**Background**

We sell educational toys through large retail chains, which reopen our prices every year. For the next range we need a magnetic stacking toy robot: a figure that a child from three years builds up, turns, pulls apart and rebuilds. Similar toys have been recalled because magnets came loose. Three sister figures with the same joints will follow, and their pieces must swap with these.

**Goals**

- The play covers stacking, turning and slotting shapes into each other.
- The figure comes apart into at least six pieces. Those between head and foot, and the foot itself, also hold when stacked upside down.
- A small child can part every joint: 2 to 6 N, straight pull.
- Lifted by its head, the figure stays whole.
- The arms stay at whatever angle they are left.
- It stands on a 5 degree slope with both arms held level.

**Constraints**

- Volume: 100,000 figures a year.
- Height: no more than 170 mm, for the shelf.
- Mass: no more than 150 g.
- No batteries and no charging.
- Safety to EN 71-1. No piece that a child can detach may enter the small parts cylinder, 31.7 mm across. No magnet may come free after a drop from 850 mm, 1 kg falling 100 mm onto any piece, or 110 N pressed on the standing figure.
- It will be sucked and wiped with a wet cloth. No water may get inside.
- Cost: 3.20 euros ex works, packing excluded, with tooling spread over two years.

---

**What the joints must hold, and what must never come out**

1. **Set the loads first.** As drawn, the figure comes to about 120 g, so less than 0.12 × 9.81 = 1.18 N hangs on the neck when the figure is lifted by its head. The 2 N floor for parting a joint covers that. A 14 g arm with its centre of mass 18 mm from the shoulder needs 0.014 × 9.81 × 18 = 2.5 N mm to stay level. The hard requirement is magnet retention, and it governs most of the shapes.

**Seven hollow blocks**

2. **Hollow plastic instead of solid wood.** Solid blocks of this size hold about 320 cm³. In beech, at 0.7 g/cm³, that is 224 g, over the 150 g limit, and only glue would keep the magnets in. Hollow ABS shells with walls of 1.5 to 2 mm are lighter and can enclose each magnet.

3. **Four storeys and two arms.** Base 36, waist 31, chest 33 and head 50 mm add up to 150 mm. The waist, about 42 mm across and 31 mm high, cannot enter the small parts cylinder. Nor can the base blocks, 36 × 20 mm end-on, or the arms, which at over 60 mm are longer than it is deep, 57.1 mm at most; chest and head are wider still.

4. **A base of two halved blocks.** One plain block would save two moulds but offers no slotting play. If it were 20 mm thick like these, it would also tip too soon. The centre of mass is about 66 mm up, and two level arms shift it 28 × 18 / 105 = 4.8 mm, or less in a figure heavier than 105 g. A half-width of 9.2 mm then gives atan(4.4/66) = 4 degrees. Two crossed blocks reach at least 17 mm each way: atan(12.2/66) = 10 degrees. Each slot is 23 mm wide for a 20 mm block, so a child can drop it in with 1.5 mm a side, and half the height deep.

**Magnets that meet either pole**

5. **Free rollers in the stacking faces.** Fixed magnets would repel as soon as a block is turned over. A loose flat disc can sit square in its cell and jam with like poles facing. I use a 6 × 5 mm neodymium roller, magnetised across its diameter. Its diagonal is √(6² + 5²) = 7.8 mm, and the closed cell is 8.4 mm across and 8 mm deep, so it can tumble and still centre the blocks roughly. Waist and chest have two each and the head one.

6. **Fixed magnets everywhere else.** The base has four 8 × 4 mm discs, each arm one, and each shoulder stub a 6 × 8 mm rod. Their pockets are too close for them to turn over. A jig sets the poles alike in all four figures: north up in the base, north out of the stubs, south toward the arm's socket. A stocked disc needs no capped cell, which serves the price.

**Turning by hand and staying put**

7. **Flat faces for hip, waist and neck.** A pin would spoil stacking upside down. Chest and head turn on a flat pad 16 mm across, from which the plate falls away by 0.15 mm, so the drag is even. The upright axes need no holding torque on a level table. With a friction of 0.35, the faces give:
   - hip: 0.35 × (2.8 N pull + 0.8 N weight) × 10 to 15 mm = 13 to 19 N mm
   - neck: 0.35 × 3.2 N × 5.3 to 8 mm = 6 to 9 N mm

8. **A stub and socket for each shoulder.** A plain magnetic face would let the arm wander by millimetres and rub on the chest. An 11 mm stub in an 11.4 mm socket, up to 2.5 mm deep, centres it and keeps about 1 mm between arm and chest. The socket floor is relieved over 9 mm, so the arm rubs at a mean radius of 4.85 mm: 0.35 × 3.3 × 4.85 = 5.6 N mm, against the 2.5 needed.

**Shutting the magnets in for good**

9. **Welds, no screws or snaps.** Screws leave holes for water and are small parts themselves; snaps can be prised open. Within a block, every joint between mouldings is an ultrasonic weld on a 0.3 mm bead. ABS suits this: it is tough and welds well. Polycarbonate would be tougher, but it costs more.

10. **A closed room for each magnet.** Each roller has a capped cell. Each disc and rod has three pocket walls with a weld bead on them; the fourth side is the block's own outer wall, where one weld alone shuts the magnet in. Whether that weld is strong enough in base and arms has still to be worked out; if not, it must be widened there. The end plates of chest and head are 33 mm across, so even a plate that broke out with its cell would not enter the cylinder.

11. **Stubs moulded as part of the chest.** A separate 11 mm stub with a magnet in it would be a swallowable part if it broke off. The cost is that both rods lie on the chest's seam, which is the weakest place in the figure.

12. **One arm for both sides.** The socket lies at mid-thickness, so the left arm is the right one turned round, with its cover behind. This saves two moulds. The three end plates share one mould and the five cell caps another. In all, 22 mouldings come from 14 moulds.

There are no cables, batteries, boards or motors.

**Making**

At 100,000 figures a year every plastic piece is injection moulded in ABS, coloured in the mass, with at least half a degree of draft on the main walls.

- *Base blocks and arms:* trays with inset covers. The cover's weld ledge runs unbroken all round, and hollow posts prop the cover against a thumb. The arm tray needs a slide for its socket.
- *Waist:* a cup drawn along its axis, with two slides for the groove above its foot ring, and a flat lid.
- *Chest and head:* half shells parted from side to side, which keeps the seam off the face. A 1.2 mm tongue locates them.
- *End plates and cell caps:* drawn along their axes.
- *Gates:* clear of the faces that blocks stack on. The chest's lie in the stub ends, where the socket is relieved.
- *Bought:* 13 neodymium magnets, grade N42.

**Assembly**

1. Drop a roller, any way round, into each waist and end-plate cell, and weld on its cap.
2. Lay the trays and the chest's back in nests. Steel slugs under the pockets hold the magnets down.
3. Set discs and rods from the polarity jig.
4. Weld on the covers, the waist lid and the front halves.
5. Weld the end plates into chest and head, across their seams.
6. Check every pole, then shake and pull-test each block.
7. Stand the cross block slot up, lower the wheel block over it, stack waist, chest and head, and bring the arms in from the sides.

There is no service: a damaged block is thrown away, never opened.

**Check against the brief**

| Target | Verdict |
|---|---|
| At least six pieces; stacking, turning and slotting | Met: seven pieces, five joints that turn endlessly and a base of two slotted blocks |
| Holds upside down | To be tested; rollers meet either pole, and the base has a magnet behind its underside |
| Swaps with sister figures | To be tested once they exist; faces, stubs and polarity are laid down alike for all four |
| Parting force 2 to 6 N | To be tested; calculated 2.8 N at the hip, 3.2 at waist and neck, 3.3 at shoulders and base |
| Whole when lifted by the head | To be tested; 3.2 N against less than 1.18 |
| Arms stay put | To be tested; 5.6 N mm against 2.5 |
| 5 degree slope | To be tested; 10 degrees centred, about 7 if every face sits 3 mm off the same way |
| Height up to 170 mm | Met: 150 mm |
| Mass up to 150 g | To be tested; first estimate 105 g, walls and magnets as drawn about 120 g |
| No batteries | Met |
| Small parts cylinder | Met by size for every block |
| Drop, impact and 110 N | Missed as drawn, since the chest seam has no margin; to be tested once it is stronger, along with the torque and tension tests of EN 71-1 |
| No water inside | To be tested, by leak test |
| 3.20 euros | Not costed; served by ABS, shared arm, plate and cap moulds, and stocked discs. Before release it must be costed, with 14 moulds spread over 200,000 figures |

Known weak spots:

- **The chest seam.** I estimate 26 to 33 MPa in the 850 mm drop, and about 30 MPa round a rod under the falling kilogram, with local peaks of 40 to 50. A good weld holds 30 to 35. That is no margin against a magnet that a child could swallow, so the need is missed. The chest must get a wider weld on thicker walls, along the seam and round the rods, where the stubs and the arms' sockets must grow to suit. The model doesn't have these changes yet, as their sizes have still to be worked out together. A thicker chest is also stiffer and takes a harder blow, so the welds round the rods can't stay as they are while the walls grow. The 2 mm end wall of each stub lies between the shoulder's two magnets: thickening it for a wider weld lowers the 3.3 N pull, which must stay above 2 N, so the rod or the arm's disc may have to grow too. The arm, 21 mm thick, must still have room for the wider socket. Local peaks, too, must stay clearly below what a weld holds, and welded samples must pass both tests before release.
- **Centring.** Rollers float and faces rub, so stacked blocks line up only to about 3 mm, and worse at the waist if friction is high. The waist's real offset must be measured on samples and put into the slope sum; if the figure would then tip at 5 degrees, the base must reach further.

design.py (build123d, millimetres) builds the pieces and their assembly, and ends with product, the parts list, where each made piece names the folder of its shop programs. Its other words: bodies: what moves as one, the first standing still; joins: how the copies of a body hold; joints: a tree, each at 0 in the pose drawn; holds_by: the pair that keeps a setting, or hand, or load; lifts_off: kept on by its weight, or free to be pulled out; rattles: tumbles in a closed room; order: each copy with the way it comes from, and how far; show: about six seconds of the product at work; comes_out: pulls right out; yearly: how many are made in a year; spec: the ratings, loads, sizes and flows of such a product; turn: leaves its place by turning.

FILE: design.py
"""Magnetic stacking toy robot: seven hollow ABS blocks that cling together by hidden magnets.

Each block is welded shut ultrasonically, and each magnet's room has a weld of its own all round.
Shells, trays and covers are built with the seam side on z = 0, x across and y up the figure.
"""

import math
from functools import cache

from build123d import *


# Mouldings
WALL = 1.5  # head, waist, covers and end plates
THICK_WALL = 2.0  # where a wall carries a step joint or deep ribs: the chest, the rim of the head and the floors of trays
DRAFT = 0.5  # degrees, also on the sides of arms and base blocks
CORE_DRAFT = 1  # inside the trays and on the ends of the stubs
RIB, FIN, TAB = 0.95, 1.1, 0.8  # at the free edge: ribs, fins under the magnets, the covers' tabs; behind a face that shows, a root is about 0.6 of the wall
INNER_R, ROOT_R = 0.6, 0.4  # corners of pockets and covers, and the roots of ribs and posts
PLAY = 0.15  # a side, at every lip and plug
LEAD_IN = 0.3  # chamfers of plugs, stubs, plates and covers

# Weld seams
BEAD_H, BEAD_TIP, BEAD_FLANK = 0.3, 0.15, 30  # energy director of 60 degrees
TONGUE, STEP_H = 1.2, 0.8  # step joint of head and chest, whose hollow halves meet in a seam at the sides
SEAM_END = 0.75  # at a stacking face the step turns in at this depth, so that its bead runs on under the end plate's
TRAY_LIP = 1.2  # rim round an inset cover
TRAY_WALL = 1.9  # lip and the ledge for the bead, unbroken all round
LIP_DRAFT = 2  # leads the cover in
RIM_R, BACK_R = 0.6, 0.8  # edges of a tray
CORNER_R = 2.4  # corners of a tray's outline
GATE_ROOM, GATE_ROOM_W = 0.4, 3.2  # the lip clears the stump of the cover's gate
POST_D = 4.6  # hollow posts in the trays, to which the covers are welded too

# Magnets: neodymium N42, nickel plated: (diameter, length)
ROLLER = (6, 5)  # magnetised across its diameter: it rolls over in its cell to meet either pole
DISC, ROD = (8, 4), (6, 8)  # poles on their flat faces, set by a jig: north up in the base, north out of both stubs, south toward an arm's socket
MAGNET_EDGE = 0.15
SKIN = 1.0  # plastic over the rollers and the arms' discs

# Their rooms before welding, which closes each by BEAD_H: (width, depth)
CELL = (8.4, 8.3)  # a round tube, just larger than the roller's diagonal, so that it tumbles and still centres the blocks
DISC_POCKET, ROD_POCKET = (9, 4.6), (7, 8.5)  # too close for the magnet to turn over
TUBE_WALL = 1.0  # round cells
CAP_T, CAP_PLUG = 1.0, 1.0
TUBE_RIBS = 6

# End plates: the stacking faces of head and chest, each with a capped cell
PLATE_R = 16.5  # a plate does not enter the small parts cylinder of EN 71-1, 31.7 across
PAD_R, CROWN = 8, 0.15  # blocks turn on the flat pad, from which the face falls away by CROWN
PLATE_FLAT = 0.2  # takes the stump of the gate
PLATE_PLAY = 0.25  # a side; welding the halves together takes BEAD_H / 2 of it
PLATE_RIB_R = 14.5  # the ribs are as high as the waist lid's
SEAT_R, SEAT_T = 15.2, 1.1  # the ledge that a plate is welded on: its bore and thickness
SEAT_DRAFT = 4  # ledge and rim are shallow cones, which leave a half shell's mould

# Base: two blocks, halved into each other
BASE_H, BASE_T = 36, 20
WHEEL_L = 70
CROSS_L, CROSS_BEVEL = 56, 9
SLOT_W, SLOT_R = 23, 2
CROSS_TOP_R = 1.5
WHEEL_POSTS = [(x, 20) for x in (-21, 21)]  # they prop the cover where it spans furthest
CROSS_POSTS = [(x, 16) for x in (-18, 18)]
BASE_GATE_X = 15.5  # both covers are gated on the underside, away from the magnets

# Waist: (radius, height, edge radius), from the foot up
WAIST_H = 31
WAIST_FOOT, WAIST_RING, WAIST_GROOVE = (16, 0, 1), (18, 5, 3), (16, 8, 0.6)
WAIST_HEM, WAIST_TOP = (19, 10.5, 2), (21, WAIST_H - BEAD_H, 1.5)  # the weld sinks the lid flush with the rim
WAIST_BORE_R, LID_R = 14.9, 19
CUP_RIB_H, LID_RIB_H, LID_RIB_R = 3, 6, 17.5

# Chest: (radius, height, edge radius), from the waist up
CHEST_H = 33
CHEST_FOOT, CHEST_HEM = (19, 0, 0), (26.5, 3, 2)
CHEST_CREASE, CHEST_TOP = (28, 25, 2), (18.5, CHEST_H, 0)
SHOULDER_H = 13  # above the chest's foot
STUB_D, STUB_END = 11, 31.5  # shoulder pivots
STUB_BORE = 6.8
STUB_ROOT_R = 1  # blend into the drum

# Head
HEAD_R = 28
HEAD_RISE = 22  # centre above the flat neck

# Arm, the same block on both sides: corners of its outline, x outward from its inner edge, y up from the shoulder axis
ARM_X, ARM_T = 29, 21  # inner edge from the figure's middle, 1 clear of the chest's crease, and thickness
ARM_TIP, ARM_OUTER, ARM_CUFF_OUT = (3.5, 17), (24, -3), (32.5, -23)
ARM_CLAW = [(28.5, -26.5), (36.5, -37.5), (27.5, -54), (10, -48), (8.5, -34.5)]
ARM_CUFF_IN, ARM_INNER = (3.5, -33), (0, -9)
ARM_POSTS = [(15, -20), (21, -36)]
SOCKET_PLAY = 0.2  # a side, round the stub
SOCKET_WALL = 1.2
SOCKET_RELIEF_D, SOCKET_RELIEF = 9, 0.4  # clears the stub's gate and leaves a ring to rub on

ARM_SWING, HEAD_TURN = 42, -22
PULL_OFF = 15  # mm: an arm is well clear of its stub and of the magnet's pull

# Worked out from the above
SLOPE = math.tan(math.radians(DRAFT))
CORE_SLOPE = math.tan(math.radians(CORE_DRAFT))
SEAT_SLOPE = math.tan(math.radians(SEAT_DRAFT))
BEAD_ROOT = BEAD_TIP + 2 * BEAD_H * math.tan(math.radians(BEAD_FLANK))
STEP_LIP = THICK_WALL - TONGUE - PLAY
TONGUE_LINE = THICK_WALL - TONGUE / 2
LEDGE = WALL + BEAD_H
COVER_EDGE = TRAY_LIP + PLAY
BEAD_LINE = COVER_EDGE + BEAD_ROOT / 2  # the bead's outer flank leads the cover in
PLATE_BEAD_R = PLATE_R - LEAD_IN - BEAD_ROOT
RECESS_R = PLATE_R + PLATE_PLAY
RIM_DEPTH = CROWN + BEAD_H  # the weld sinks a plate's edge flush with the rim
SOCKET_D = STUB_D + 2 * SOCKET_PLAY
SOCKET_FLOOR = STUB_END - ARM_X
ARM_CELL_X = SOCKET_FLOOR + SOCKET_RELIEF + SKIN
TUBE_D = CELL[0]
TUBE_END = SKIN + CELL[1] + CAP_PLUG - BEAD_H
WAIST_Z = BASE_H
CHEST_Z = WAIST_Z + WAIST_H
NECK_Z = CHEST_Z + CHEST_H
SHOULDER_Z = CHEST_Z + SHOULDER_H
HEIGHT = NECK_Z + HEAD_RISE + HEAD_R

# Where the end plates lie: the middle of each stacking face, and the way into the block in degrees
HEAD_ENDS = [((0, -HEAD_RISE), 90)]
CHEST_ENDS = [((0, 0), 90), ((0, CHEST_H), -90)]

# Where discs and rods lie: the middle of the wall that each lies against, and the way into the block in degrees
STUB_POCKETS = [((STUB_END - THICK_WALL, SHOULDER_H), 180), ((THICK_WALL - STUB_END, SHOULDER_H), 0)]
ARM_POCKETS = [((ARM_CELL_X, 0), 0)]
WHEEL_POCKETS = [((0, BASE_H - TRAY_WALL), -90), ((0, BASE_H / 2 + TRAY_WALL), 90)]
CROSS_POCKETS = [((0, BASE_H / 2 - TRAY_WALL), -90), ((0, TRAY_WALL), 90)]  # the second holds the waist when the base stands upside down

# Where each cover is gated on its edge, and the way out in degrees
BASE_COVER_GATE = ((BASE_GATE_X, COVER_EDGE), -90)
LID_GATE = ((LID_R, 0), 0)
PLATE_GATE = ((PLATE_R - PLATE_FLAT, 0), 0)
ARM_COVER_GATE = ((COVER_EDGE, ARM_INNER[1]), 180)


# ---- Features that the blocks share


def inset(outline, by, least_r=0):
    """The outline drawn inward, with no corner tighter than least_r."""
    with BuildSketch() as inner:
        add(outline)
        offset(amount=-by - least_r)
        if least_r:
            offset(amount=least_r)
    return inner.sketch


def strip(x0, x1, width):
    with BuildSketch() as plan:
        with Locations(((x0 + x1) / 2, 0)):
            Rectangle(x1 - x0, width)
    return plan.sketch


def disc(d):
    with BuildSketch() as plan:
        Circle(d / 2)
    return plan.sketch


def tapered(plan, start, end, angle=DRAFT):
    """The plan drawn from the height start to the height end, narrowing on its way."""
    with BuildPart() as prism:
        extrude(plan.moved(Pos(0, 0, start)), amount=end - start, dir=(0, 0, 1))
        draft(prism.faces().filter_by(Axis.Z, reverse=True), Plane((0, 0, start), z_dir=(0, 0, end - start)), angle)
    return prism.part


def rib(x0, x1, root, edge, thickness=RIB):
    """A drafted rib along x, from its root to its free edge."""
    return tapered(strip(x0, x1, thickness + 2 * SLOPE * abs(root - edge)), root, edge)


def bead(outline, line, root, tip):
    """A ridge that follows the outline, line inside it."""
    with BuildPart() as ridge:
        add(tapered(inset(outline, line - BEAD_ROOT / 2, INNER_R), root, tip, BEAD_FLANK))
        add(tapered(inset(outline, line + BEAD_TIP / 2, BEAD_TIP + BEAD_ROOT / 2), tip, root, BEAD_FLANK), mode=Mode.SUBTRACT)
    return ridge.part


def pocket(size, root, edge, middle):
    """Three walls round a magnet, open toward -x where the block's wall shuts them, and a fin that keeps it at middle."""
    width, depth = size
    grow = SLOPE * (root - edge)
    with BuildSketch() as plan:
        RectangleRounded(2 * (depth + RIB + grow), width + 2 * (RIB + grow), INNER_R + RIB)
        RectangleRounded(2 * (depth - grow), width - 2 * grow, INNER_R, mode=Mode.SUBTRACT)
        split(bisect_by=Plane.YZ.offset(-RIB / 2))
    with BuildPart() as walls:
        add(tapered(plan.sketch, root, edge))
        add(rib(-RIB / 2, depth + RIB / 2, root, middle + width / 2, FIN))
    return walls.part


def pocket_bead(size, back, root, tip):
    """A closed ridge along the middle of a pocket's three walls; its fourth side lies back behind the face that the magnet bears on."""
    width, depth = size
    return bead(strip(-back - RIB / 2, depth + RIB, width + 2 * RIB), RIB / 2, root, tip)


def post(root, top):
    """A post, cored down to its root."""
    with BuildPart() as tube:
        add(tapered(disc(POST_D + 2 * SLOPE * (root - top)), root, top))
        add(tapered(disc(POST_D - 2 * RIB), top, root), mode=Mode.SUBTRACT)
    return tube.part


def lathe_outline(corners):
    """Half a section, from the axis round the (radius, height, edge radius) corners and back to it."""
    with BuildSketch() as half:
        Polygon((0, corners[0][1]), *[c[:2] for c in corners], (0, corners[-1][1]), align=None)
        for r, h, edge_r in corners:
            if edge_r:
                fillet(half.vertices().sort_by_distance((r, h, 0))[0], edge_r)
    return half.sketch


# ---- Head and chest: half shells, parted from side to side


def half_turn(section):
    """Half a turn of the section about y."""
    with BuildSketch() as side:
        add(section)
        split(bisect_by=Plane.YZ)
    with BuildPart() as body:
        revolve(side.sketch, Axis.Y.reverse(), 180)
    return body.part


def across(corners):
    """A figure that is symmetric about x, from the (depth, radius) corners of one side."""
    with BuildSketch() as figure:
        Polygon(*[(depth, -r) for depth, r in corners], *corners[::-1], align=None)
    return figure.sketch


def shell_room(section, ends, wall):
    """The room inside a shell's section, which leaves a ledge at each end."""
    reach, under = section.bounding_box().size.X / 2, LEDGE + SEAT_T
    collar = across([(0, reach), (under + SEAT_SLOPE * (reach - SEAT_R), reach), (under, SEAT_R)])
    with BuildSketch() as room:
        add(inset(section, wall, INNER_R))
        with Locations([Location(*end) for end in ends]):
            add(collar, mode=Mode.SUBTRACT)
    return inset(room.sketch, 0, ROOT_R)


def with_seats(section, ends):
    """The section, with the rim, recess and bore for a plate at each end."""
    reach = section.bounding_box().size.X / 2
    mouth = across([
        (-WALL, reach),
        (RIM_DEPTH + SEAT_SLOPE * (reach - RECESS_R), reach),
        (RIM_DEPTH, RECESS_R),
        (LEDGE - SEAT_SLOPE * (RECESS_R - PLATE_BEAD_R), RECESS_R),
        (LEDGE + SEAT_SLOPE * (PLATE_BEAD_R - SEAT_R), SEAT_R),
        (LEDGE + SEAT_T + WALL, SEAT_R),
    ])
    with BuildSketch() as seated:
        add(section)
        with Locations([Location(*end) for end in ends]):
            add(mouth, mode=Mode.SUBTRACT)
    return seated.sketch


def seam_line(section, ends):
    """The outline that the step joint follows."""
    with BuildSketch() as seam:
        add(section)
        with Locations([Location(*end) for end in ends]):
            Rectangle(2 * SEAM_END, 2 * section.bounding_box().size.X, mode=Mode.SUBTRACT)
    return seam.sketch


def with_rebate(shell, seam):
    """The front half: its rim stands back by the bead's height, which the weld takes up."""
    with BuildPart() as front:
        add(shell)
        extrude(inset(seam, STEP_LIP), amount=STEP_H + BEAD_H, dir=(0, 0, 1), mode=Mode.SUBTRACT)
        split(bisect_by=Plane.XY.offset(BEAD_H))
    return front.part


def with_tongue(shell, seam, beads):
    """The back half: a tongue stands on its rim and on the walls of its pockets, and carries the weld beads."""
    with BuildPart() as rim:
        extrude(shell.faces().filter_by(Plane.XY).group_by(Axis.Z)[0], amount=STEP_H + 2 * BEAD_H, dir=(0, 0, -1))
    with BuildPart() as tongue:
        extrude(inset(seam, STEP_LIP + PLAY), amount=STEP_H, dir=(0, 0, -1))
        add(beads)
        add(rim.part, mode=Mode.INTERSECT)
    with BuildPart() as back:
        add(shell)
        add(tongue.part)
    return back.part


@cache
def head_section():
    with BuildSketch() as section:
        Circle(HEAD_R)
        split(bisect_by=Plane.XZ.offset(HEAD_RISE), keep=Keep.BOTTOM)
    return section.sketch


@cache
def head_half():
    """A plain ball of WALL, which thickens to THICK_WALL at the seam. The step locates the halves, and its flat at the neck clocks them."""
    with BuildPart() as room:
        add(half_turn(shell_room(head_section(), HEAD_ENDS, WALL)))
        add(tapered(disc(2 * (HEAD_R - THICK_WALL)), 0, HEAD_R, CORE_DRAFT), mode=Mode.INTERSECT)
    with BuildPart() as shell:
        add(half_turn(with_seats(head_section(), HEAD_ENDS)))
        add(room.part, mode=Mode.SUBTRACT)
    return shell.part


def make_head_front():
    return with_rebate(head_half(), seam_line(head_section(), HEAD_ENDS))


def make_head_back():
    seam = seam_line(head_section(), HEAD_ENDS)
    return with_tongue(head_half(), seam, [bead(seam, TONGUE_LINE, -STEP_H, -STEP_H - BEAD_H)])


@cache
def chest_section():
    with BuildSketch() as section:
        add(lathe_outline([CHEST_FOOT, CHEST_HEM, CHEST_CREASE, CHEST_TOP]))
        mirror(about=Plane.YZ)
    return section.sketch


@cache
def chest_seam():
    with BuildSketch() as seam:
        add(seam_line(chest_section(), CHEST_ENDS))
        with Locations((0, SHOULDER_H)):
            Rectangle(2 * STUB_END, STUB_BORE + 2 * THICK_WALL)
    return seam.sketch


def stubs(d, end, lead_in=0):
    """Both shoulder stubs, or their bores, as one half round bar with drafted ends."""
    with BuildPart() as bar:
        with BuildSketch(Plane.YZ):
            with Locations((SHOULDER_H, 0)):
                Circle(d / 2)
        extrude(amount=end, both=True)
        if lead_in:
            chamfer(bar.edges().filter_by(GeomType.CIRCLE), lead_in)
        split(bisect_by=Plane.XY)
        draft(bar.faces().filter_by(Axis.X), Plane.XY, CORE_DRAFT)
    return bar.part


def chest_room():
    """The inside of half the chest, round the pockets of its two rods."""
    with BuildPart() as room:
        add(half_turn(shell_room(chest_section(), CHEST_ENDS, THICK_WALL)))
        add(stubs(STUB_BORE, STUB_END - THICK_WALL))
        with Locations([Location(*place) for place in STUB_POCKETS]):
            add(pocket(ROD_POCKET, CHEST_CREASE[0], 0, 0), mode=Mode.SUBTRACT)
        outside = room.solids().sort_by(SortBy.VOLUME)[-1]
        fillet(outside.edges().filter_by(GeomType.BSPLINE), ROOT_R)  # the roots inside the pockets are drawn sharp
    return room.part


@cache
def chest_half():
    with BuildPart() as shell:
        add(half_turn(with_seats(chest_section(), CHEST_ENDS)))
        add(stubs(STUB_D, STUB_END, LEAD_IN))
        fillet(shell.edges().filter_by(GeomType.BSPLINE), STUB_ROOT_R)
        add(chest_room(), mode=Mode.SUBTRACT)
    return shell.part


def make_chest_front():
    return with_rebate(chest_half(), chest_seam())


def make_chest_back():
    levels = (-STEP_H, -STEP_H - BEAD_H)
    ring = pocket_bead(ROD_POCKET, TONGUE / 2, *levels)
    beads = [bead(seam_line(chest_section(), CHEST_ENDS), TONGUE_LINE, *levels), *[Location(*place) * ring for place in STUB_POCKETS]]
    return with_tongue(chest_half(), chest_seam(), beads)


# ---- Waist and end plates, on the z axis: each stacking face has a round cell with a cap


def cell_tube(reach, rib_h):
    """The wall of a round magnet cell, tied to its floor by ribs that run out to reach."""
    with BuildPart() as tube:
        add(tapered(disc(TUBE_D + 2 * TUBE_WALL + 2 * SLOPE * (TUBE_END - SKIN)), SKIN, TUBE_END))
        with PolarLocations(0, TUBE_RIBS, start_angle=180 / TUBE_RIBS):
            add(rib(TUBE_D / 2, reach, SKIN, WALL + rib_h))
    return tube.part


def cell_bore():
    with BuildPart() as bore:
        add(tapered(disc(TUBE_D), TUBE_END, SKIN))
        fillet(bore.edges().sort_by(Axis.Z)[0], ROOT_R)
    return bore.part


def make_waist_cup():
    ledge, recess_r = WAIST_H - LEDGE, LID_R + PLAY
    room = [
        (WAIST_BORE_R - 2 * SLOPE * WAIST_GROOVE[1], WALL, 0),
        (WAIST_BORE_R, WAIST_GROOVE[1] + INNER_R, WALL),
        (WAIST_HEM[0] - WALL, WAIST_HEM[1] + 2 * INNER_R, INNER_R),
        (recess_r + TRAY_LIP - TRAY_WALL, ledge, 0),
        (recess_r, ledge, 0),
        (recess_r, WAIST_H, 0),
    ]
    with BuildPart() as cup:
        with BuildSketch(Plane.XZ):
            add(lathe_outline([WAIST_FOOT, WAIST_RING, WAIST_GROOVE, WAIST_HEM, WAIST_TOP]))
            add(lathe_outline(room), mode=Mode.SUBTRACT)
        revolve(axis=Axis.Z)
        add(cell_tube(WAIST_BORE_R + RIB / 2, CUP_RIB_H))
        fillet(cup.edges().filter_by_position(Axis.Z, WALL - PLAY, WALL + PLAY), ROOT_R)
        add(cell_bore(), mode=Mode.SUBTRACT)
        with Locations(Location(*LID_GATE)):
            add(tapered(strip(-GATE_ROOM, GATE_ROOM, GATE_ROOM_W), WAIST_H - WALL, WAIST_H, -LIP_DRAFT), mode=Mode.SUBTRACT)
    return cup.part


def with_cell(blank, rib_r, bead_r):
    """A round blank with a ribbed cell and a weld bead on its inner face."""
    with BuildPart() as lid:
        add(blank)
        add(cell_tube(rib_r, LID_RIB_H))
        inner_face = lid.faces().filter_by(Axis.Z).sort_by(Axis.Z)[1]
        fillet(inner_face.inner_wires().edges(), ROOT_R)
        add(bead(disc(2 * bead_r + BEAD_ROOT), BEAD_ROOT / 2, WALL, LEDGE))
        add(cell_bore(), mode=Mode.SUBTRACT)
    return lid.part


def make_waist_lid():
    with BuildPart() as blank:
        extrude(disc(2 * LID_R), amount=WALL)
        chamfer(blank.edges().sort_by(Axis.Z)[0], LEAD_IN)
    return with_cell(blank.part, LID_RIB_R, LID_R - BEAD_ROOT / 2)


def make_end_plate():
    with BuildPart() as blank:
        with BuildSketch(Plane.XZ):
            add(lathe_outline([(PAD_R, 0, 0), (PLATE_R, CROWN, 0), (PLATE_R, WALL, 0)]))
        revolve(axis=Axis.Z)
        chamfer(blank.edges().filter_by(GeomType.CIRCLE).sort_by(Axis.Z)[-1], LEAD_IN)
        split(bisect_by=Plane.YZ.offset(PLATE_R - PLATE_FLAT), keep=Keep.BOTTOM)
    return with_cell(blank.part, PLATE_RIB_R, PLATE_BEAD_R)


def make_cell_cap():
    """Shuts a round cell: the flange stands on z = 0, the plug and the bead point up."""
    flange = disc(TUBE_D + 2 * TUBE_WALL)
    with BuildPart() as cap:
        extrude(flange, amount=CAP_T)
        extrude(disc(TUBE_D - 2 * PLAY), amount=CAP_T + CAP_PLUG)
        chamfer(cap.edges().sort_by(Axis.Z)[-1], LEAD_IN)
        add(bead(flange, TUBE_WALL / 2, CAP_T, CAP_T + BEAD_H))
    return cap.part


# ---- Arms and base blocks: trays with inset covers


def tray_room(outline, thickness, pockets, posts, pad=None):
    """The inside of a tray, round its pockets and posts."""
    floor = thickness - THICK_WALL
    with BuildPart() as room:
        add(tapered(inset(outline, TRAY_WALL, 2 * ROOT_R), 0, floor, CORE_DRAFT))
        if pad:
            add(tapered(pad, floor, LEDGE), mode=Mode.SUBTRACT)
        with Locations([Location(*place) for place in pockets]):
            add(pocket(DISC_POCKET, floor, LEDGE, thickness / 2), mode=Mode.SUBTRACT)
        with Locations(posts):
            add(post(floor, LEDGE), mode=Mode.SUBTRACT)
        fillet(room.edges().group_by(Axis.Z)[-1], ROOT_R)
    return room.part


def tray(outline, thickness, room, cover_gate):
    """A drafted tray with a ledge for its cover. A fine groove on its back matches the cover's seam."""
    with BuildPart() as shell:
        add(tapered(outline, 0, thickness))
        fillet(shell.edges().group_by(Axis.Z)[-1], BACK_R)
        fillet(shell.edges().group_by(Axis.Z)[0], RIM_R)
        add(room, mode=Mode.SUBTRACT)
        add(tapered(inset(outline, TRAY_LIP), LEDGE, 0, -LIP_DRAFT), mode=Mode.SUBTRACT)
        add(bead(outline, BEAD_LINE, thickness, thickness - BEAD_H), mode=Mode.SUBTRACT)
        with Locations(Location(*cover_gate)):
            add(tapered(strip(-GATE_ROOM, GATE_ROOM, GATE_ROOM_W), WALL, 0, -LIP_DRAFT), mode=Mode.SUBTRACT)
    return shell.part


def cover(outline, thickness, pockets, posts):
    """A flat cover with weld beads round its edge, round each pocket and on each post, and a tab that keeps each magnet in the middle of the block."""
    width, depth = DISC_POCKET
    places = [Location(*place) for place in pockets]
    with BuildPart() as inner_beads:
        with Locations(places):
            add(pocket_bead(DISC_POCKET, depth, WALL, LEDGE))
        with Locations(posts):
            add(bead(disc(POST_D), RIB / 2, WALL, LEDGE))
        extrude(inset(outline, BEAD_LINE), amount=thickness, dir=(0, 0, 1), mode=Mode.INTERSECT)
    with BuildPart() as plate:
        extrude(inset(outline, COVER_EDGE, INNER_R), amount=WALL, dir=(0, 0, 1))
        chamfer(plate.edges().group_by(Axis.Z)[0], LEAD_IN)
        with Locations(places):
            add(rib(2 * LEAD_IN, depth - 2 * LEAD_IN, WALL, (thickness - width) / 2, TAB))
        inner_face = plate.faces().filter_by(Axis.Z).sort_by(Axis.Z)[1]
        fillet(inner_face.inner_wires().edges(), LEAD_IN)
        add(bead(outline, BEAD_LINE, WALL, LEDGE))
        add(inner_beads.part)
    return plate.part


@cache
def wheel_outline():
    with BuildSketch() as outline:
        with Locations((0, BASE_H / 2)):
            SlotOverall(WHEEL_L, BASE_H)
        RectangleRounded(SLOT_W, BASE_H, SLOT_R, mode=Mode.SUBTRACT)
        fillet(outline.vertices().group_by(Axis.Y)[0].sort_by_distance((0, 0, 0))[:2], CORNER_R)
    return outline.sketch


@cache
def cross_outline():
    x = CROSS_L / 2
    with BuildSketch() as outline:
        Polygon((x - CROSS_BEVEL, 0), (x, CROSS_BEVEL), (x, BASE_H), (-x, BASE_H), (-x, CROSS_BEVEL), (CROSS_BEVEL - x, 0), align=None)
        with Locations((0, BASE_H)):
            RectangleRounded(SLOT_W, BASE_H, SLOT_R, mode=Mode.SUBTRACT)
        fillet(outline.vertices().group_by(Axis.Y)[-1], CROSS_TOP_R)
        fillet(outline.vertices().filter_by_position(Axis.Y, 0, CROSS_BEVEL), CORNER_R)
    return outline.sketch


def make_wheel_block_tray():
    room = tray_room(wheel_outline(), BASE_T, WHEEL_POCKETS, WHEEL_POSTS)
    return tray(wheel_outline(), BASE_T, room, BASE_COVER_GATE)


def make_wheel_block_cover():
    return cover(wheel_outline(), BASE_T, WHEEL_POCKETS, WHEEL_POSTS)


def make_cross_block_tray():
    room = tray_room(cross_outline(), BASE_T, CROSS_POCKETS, CROSS_POSTS)
    return tray(cross_outline(), BASE_T, room, BASE_COVER_GATE)


def make_cross_block_cover():
    return cover(cross_outline(), BASE_T, CROSS_POCKETS, CROSS_POSTS)


@cache
def arm_outline():
    with BuildSketch() as outline:
        with BuildLine():
            ThreePointArc(ARM_TIP, ARM_INNER, ARM_CUFF_IN)
            Polyline(ARM_CUFF_IN, *ARM_CLAW[::-1], ARM_CUFF_OUT)
            ThreePointArc(ARM_CUFF_OUT, ARM_OUTER, ARM_TIP)
        make_face()
        fillet(outline.vertices(), CORNER_R)
    return outline.sketch


def shoulder_socket():
    """The hollow that takes the chest's stub, from well outside the arm to its relieved floor."""
    with BuildPart() as hollow:
        with BuildSketch(Plane.YZ.offset(SOCKET_FLOOR)):
            with Locations((0, ARM_T / 2)):
                Circle(SOCKET_D / 2)
        extrude(amount=-2 * SOCKET_FLOOR, taper=-2 * DRAFT)
        with BuildSketch(Plane.YZ.offset(SOCKET_FLOOR)):
            with Locations((0, ARM_T / 2)):
                Circle(SOCKET_RELIEF_D / 2)
        extrude(amount=SOCKET_RELIEF)
    return hollow.part


def make_arm_tray():
    pad = strip(0, ARM_CELL_X + SLOPE * (ARM_T - THICK_WALL - LEDGE), SOCKET_D + 2 * SOCKET_WALL)
    room = tray_room(arm_outline(), ARM_T, ARM_POCKETS, ARM_POSTS, pad)
    with BuildPart() as arm:
        add(tray(arm_outline(), ARM_T, room, ARM_COVER_GATE))
        add(shoulder_socket(), mode=Mode.SUBTRACT)
    return arm.part


def make_arm_cover():
    return cover(arm_outline(), ARM_T, ARM_POCKETS, ARM_POSTS)


# ---- Magnets


def magnet_of(d, length):
    with BuildPart() as magnet:
        Cylinder(d / 2, length, align=(Align.CENTER, Align.CENTER, Align.MIN))
        chamfer(magnet.edges().filter_by(GeomType.CIRCLE), MAGNET_EDGE)
    return magnet.part


def make_magnet():
    return magnet_of(*ROLLER)


def make_pocket_magnet():
    return magnet_of(*DISC)


def make_rod_magnet():
    return magnet_of(*ROD)


def magnet_places(pockets, middle, d):
    """Each magnet lies against the outer wall of its pocket, clear of that wall's draft."""
    return [Location(*place) * Pos(CORE_SLOPE * (middle + d / 2), 0, middle) * Rot(0, 90, 0) for place in pockets]


if __name__ == "__main__":
    forward, backward, inverted = Rot(90, 0, 0), Rot(0, 0, 180) * Rot(90, 0, 0), Rot(180, 0, 0)
    cross = Rot(0, 0, -90) * Pos(0, -BASE_T / 2, 0) * backward
    wheel = Pos(0, -BASE_T / 2, 0) * backward
    chest = Pos(0, 0, CHEST_Z)
    head = Pos(0, 0, NECK_Z + HEAD_RISE) * Rot(0, 0, HEAD_TURN)
    cup, lid = Pos(0, 0, WAIST_Z), chest * inverted
    plates = [chest, Pos(0, 0, NECK_Z) * inverted, head * Pos(0, 0, -HEAD_RISE)]
    cap = Pos(0, 0, TUBE_END + BEAD_H + CAP_T) * inverted
    lying = Pos(-ROLLER[1] / 2, 0, SKIN + ROLLER[0] / 2) * Rot(0, 90, 0)
    shoulders = Pos(0, 0, SHOULDER_Z) * Rot(-ARM_SWING, 0, 0)
    arms = [shoulders * Pos(ARM_X, ARM_T / 2, 0) * forward, shoulders * Pos(-ARM_X, -ARM_T / 2, 0) * backward]  # left, with its cover behind, and right
    magnet, pocket_magnet, rod_magnet = make_magnet(), make_pocket_magnet(), make_rod_magnet()
    cell_cap, end_plate, arm_tray, arm_cover = make_cell_cap(), make_end_plate(), make_arm_tray(), make_arm_cover()
    assembly = Compound(children=[
        cross * make_cross_block_tray(),  # Cross block tray-1
        cross * make_cross_block_cover(),  # Cross block cover-1
        wheel * make_wheel_block_tray(),  # Wheel block tray-1
        wheel * make_wheel_block_cover(),  # Wheel block cover-1
        cup * make_waist_cup(),  # Waist cup-1
        lid * make_waist_lid(),  # Waist lid-1
        chest * backward * make_chest_back(),  # Chest back-1
        chest * forward * make_chest_front(),  # Chest front-1
        head * backward * make_head_back(),  # Head back-1
        head * forward * make_head_front(),  # Head front-1
        *[end * end_plate for end in plates[:2]],  # Chest plate
        plates[2] * end_plate,  # Neck plate-1
        *[end * cap * cell_cap for end in (cup, lid, *plates)],  # Cell cap
        *[arm * arm_tray for arm in arms],  # Arm tray
        *[arm * arm_cover for arm in arms],  # Arm cover
        *[end * lying * magnet for end in (cup, lid, *plates)],  # Magnet
        *[cross * place * pocket_magnet for place in magnet_places(CROSS_POCKETS, BASE_T / 2, DISC[0])],  # Pocket magnet
        *[wheel * place * pocket_magnet for place in magnet_places(WHEEL_POCKETS, BASE_T / 2, DISC[0])],  # Pocket magnet
        *[arm * place * pocket_magnet for arm in arms for place in magnet_places(ARM_POCKETS, ARM_T / 2, DISC[0])],  # Pocket magnet
        *[chest * forward * place * rod_magnet for place in magnet_places(STUB_POCKETS, 0, ROD[0])],  # Rod magnet
    ])

# Moulded in colour; the visor, eyes, panels, spokes and stripes are pad prints and are left off.
MINT, TEAL, BLACK = "#92d8d8 plastic", "#04486c plastic", "#26242a plastic"
COLOURS = {
    "Cross block tray": BLACK, "Cross block cover": BLACK, "Wheel block tray": BLACK, "Wheel block cover": BLACK,
    "Waist cup": MINT, "Waist lid": MINT, "Cell cap": MINT, "Chest back": TEAL, "Chest front": TEAL, "Head back": MINT, "Head front": MINT,
    "Arm tray": TEAL, "Arm cover": TEAL,
}
PLATE_COLOURS = {"Chest plate": TEAL, "Neck plate": MINT}  # one mould
CROSS_MAGNETS, WHEEL_MAGNETS = ["Pocket magnet-1", "Pocket magnet-2"], ["Pocket magnet-3", "Pocket magnet-4"]
LEFT_MAGNET, RIGHT_MAGNET = ["Pocket magnet-5"], ["Pocket magnet-6"]
RODS = ["Rod magnet-1", "Rod magnet-2"]
CAPPED = ["Waist cup-1", "Waist lid-1", "Chest plate-1", "Chest plate-2", "Neck plate-1"]
CUP, LID, CHEST_BELOW, CHEST_ABOVE, NECK = [[copy, f"Magnet-{n}", f"Cell cap-{n}"] for n, copy in enumerate(CAPPED, 1)]
UP, DOWN = [0, 0, 1], [0, 0, -1]
ARM_FACE = [0, -math.cos(math.radians(ARM_SWING)), math.sin(math.radians(ARM_SWING))]
HEAD_FACE = [math.sin(math.radians(HEAD_TURN)), -math.cos(math.radians(HEAD_TURN)), 0]


def block(name, first, magnets, last, way, ends=()):
    """A block is built lying open in its nest, whose slugs keep the magnets down until the other moulding is welded on. Its ends, (group, way), follow."""
    steps = [{"put": copies, "from": way, "travel": 35} for copies in (magnets, [last]) if copies]
    steps += [{"put": ["@" + group], "from": side, "travel": 20} for group, side in ends]
    return {"group": name, "steps": [{"put": [first]}, *steps]}


def capped(name, copies, way, ends=()):
    """A roller is dropped into its cell, any way round, and the cap is welded on."""
    holder, roller, cap = copies
    return block(name, holder, [roller], cap, way, ends)


product = {
    "name": "Magnetic stacking toy robot",
    "yearly": 100000,
    "pieces": {
        **{name: {"folder": name.lower().replace(" ", "_"), "material": "ABS", "finish": finish} for name, finish in COLOURS.items()},
        **{name: {"folder": "end_plate", "material": "ABS", "finish": finish} for name, finish in PLATE_COLOURS.items()},
        # Every magnet is ordered in grade N42, and the roller magnetised across its diameter, which the catalogue's names leave out
        "Magnet": {"bought": "MAGNET {}x{}".format(*ROLLER), "rattles": True},  # tumbles in its closed cell
        "Pocket magnet": {"bought": "MAGNET {}x{}".format(*DISC)},  # in base blocks and arms: shut in with a little play, too little to turn over
        "Rod magnet": {"bought": "MAGNET {}x{}".format(*ROD)},  # likewise, in the shoulder stubs
    },
    "bodies": {
        "base": ["Cross block tray-1", "Cross block cover-1", "Wheel block tray-1", "Wheel block cover-1", *CROSS_MAGNETS, *WHEEL_MAGNETS],
        "waist": [*CUP, *LID],
        "chest": ["Chest back-1", "Chest front-1", *RODS, *CHEST_BELOW, *CHEST_ABOVE],
        "head": ["Head back-1", "Head front-1", *NECK],
        "left arm": ["Arm tray-1", "Arm cover-1", *LEFT_MAGNET],
        "right arm": ["Arm tray-2", "Arm cover-2", *RIGHT_MAGNET],
    },
    "joins": [
        # The welds are ultrasonic. Each pair stands as under the horn, on its bead, which the weld melts down by BEAD_H
        ["Cross block cover-1", "Cross block tray-1", "weld"],
        ["Wheel block cover-1", "Wheel block tray-1", "weld"],
        *[[cap, holder, "weld"] for holder, _, cap in (CUP, LID, CHEST_BELOW, CHEST_ABOVE, NECK)],
        ["Waist lid-1", "Waist cup-1", "weld"],
        ["Chest front-1", "Chest back-1", "weld"],
        *[[plate, half, "weld"] for plate in ("Chest plate-1", "Chest plate-2") for half in ("Chest back-1", "Chest front-1")],
        ["Head front-1", "Head back-1", "weld"],
        *[["Neck plate-1", half, "weld"] for half in ("Head back-1", "Head front-1")],
        ["Arm cover-1", "Arm tray-1", "weld"],
        ["Arm cover-2", "Arm tray-2", "weld"],
        # The base blocks also cling, with 3.3 N from the magnets behind the floors of their slots, and a hand pulls them apart
        ["Wheel block tray-1", "Cross block tray-1", "rests"],
    ],
    # Every axis is turned by hand and is endless; there is no motor, cell, board or cable.
    # Magnets draw each joint together, by calculation with 2.8 N at the hip (base upright or upside down), 3.2 N at waist and neck, and 3.3 N at a shoulder.
    # Lifted by its head, the figure hangs on the neck with 1.0 N. With a friction of about 0.35, the neck drags evenly with 6 to 9 N mm on its pad.
    # A shoulder rubs at a mean radius of 4.85 mm: 0.35 x 3.3 N x 4.85 mm = 5.6 N mm, and a level arm asks for 2.5 N mm.
    "joints": [
        # Hip, waist and neck have no pin: flat faces slide on each other, kept on by magnets as well as weight, and centred to about 3 mm
        {"name": "hip", "type": "hinge", "on": "base", "moves": "waist", "at": [0, 0, WAIST_Z], "axis": UP, "lifts_off": True},
        {"name": "waist", "type": "hinge", "on": "waist", "moves": "chest", "at": [0, 0, CHEST_Z], "axis": UP, "lifts_off": True},
        {"name": "neck", "type": "hinge", "on": "chest", "moves": "head", "at": [0, 0, NECK_Z], "axis": UP, "lifts_off": True},
        # A shoulder turns on past its range; the magnets, not a spring or screw, press its socket on the stub, half of which is the chest's front
        {"name": "left shoulder", "type": "turn-slide", "on": "chest", "moves": "left arm", "at": [STUB_END, 0, SHOULDER_Z], "axis": [1, 0, 0],
         "range": {"slide": [0, PULL_OFF], "turn": [-180, 180]}, "comes_out": True, "holds_by": ["Arm tray-1", "Chest back-1"]},
        {"name": "right shoulder", "type": "turn-slide", "on": "chest", "moves": "right arm", "at": [-STUB_END, 0, SHOULDER_Z], "axis": [-1, 0, 0],
         "range": {"slide": [0, PULL_OFF], "turn": [-180, 180]}, "comes_out": True, "holds_by": ["Arm tray-2", "Chest back-1"]},
    ],
    "order": [
        block("cross block", "Cross block tray-1", CROSS_MAGNETS, "Cross block cover-1", [-1, 0, 0]),
        block("wheel block", "Wheel block tray-1", WHEEL_MAGNETS, "Wheel block cover-1", [0, -1, 0]),
        capped("lid", LID, DOWN),
        capped("waist", CUP, UP, [("lid", UP)]),
        capped("chest foot", CHEST_BELOW, UP),
        capped("chest top", CHEST_ABOVE, DOWN),
        block("chest", "Chest back-1", RODS, "Chest front-1", [0, -1, 0], [("chest foot", DOWN), ("chest top", UP)]),
        capped("neck", NECK, UP),
        block("head", "Head back-1", [], "Head front-1", HEAD_FACE, [("neck", DOWN)]),
        block("left arm", "Arm tray-1", LEFT_MAGNET, "Arm cover-1", [-v for v in ARM_FACE]),
        block("right arm", "Arm tray-2", RIGHT_MAGNET, "Arm cover-2", ARM_FACE),
        {"put": ["@cross block"]},
        {"put": ["@wheel block"], "from": UP, "travel": 45},
        {"put": ["@waist"], "from": UP, "travel": 20},
        {"put": ["@chest"], "from": UP, "travel": 20},
        {"put": ["@head"], "from": UP, "travel": 20},
        {"put": ["@left arm"], "from": [1, 0, 0], "travel": 20},
        {"put": ["@right arm"], "from": [-1, 0, 0], "travel": 20},
    ],
    "show": [
        {"move": {"neck": 180, "left shoulder.turn": -120, "right shoulder.turn": -60}, "seconds": 1.3},
        {"move": {"neck": 360, "waist": -45, "left shoulder.turn": 60, "right shoulder.turn": 120}, "seconds": 1.3},
        {"move": {"hip": 90, "waist": 0, "left shoulder.turn": -48, "right shoulder.turn": 48}, "seconds": 1.1},
        {"move": {"hip": 0, "left shoulder.turn": 0, "right shoulder.turn": 0}, "seconds": 1.1},
        {"move": {"left shoulder.slide": PULL_OFF, "right shoulder.slide": PULL_OFF}, "seconds": 0.8},
        {"move": {"left shoulder.slide": 0, "right shoulder.slide": 0}, "seconds": 0.4},
    ],
    "spec": {
        "size": [None, None, HEIGHT],
        "grams": 105,
        "loads": [{"on": "Head back-1", "newtons": 110, "way": DOWN, "at": [0, 0, HEIGHT]}],  # compression test of EN 71-1
        "use": "toy",
        "drop_mm": 850,  # EN 71-1, which also drops 1 kg from 100 mm onto each block: no magnet may come free
    },
}
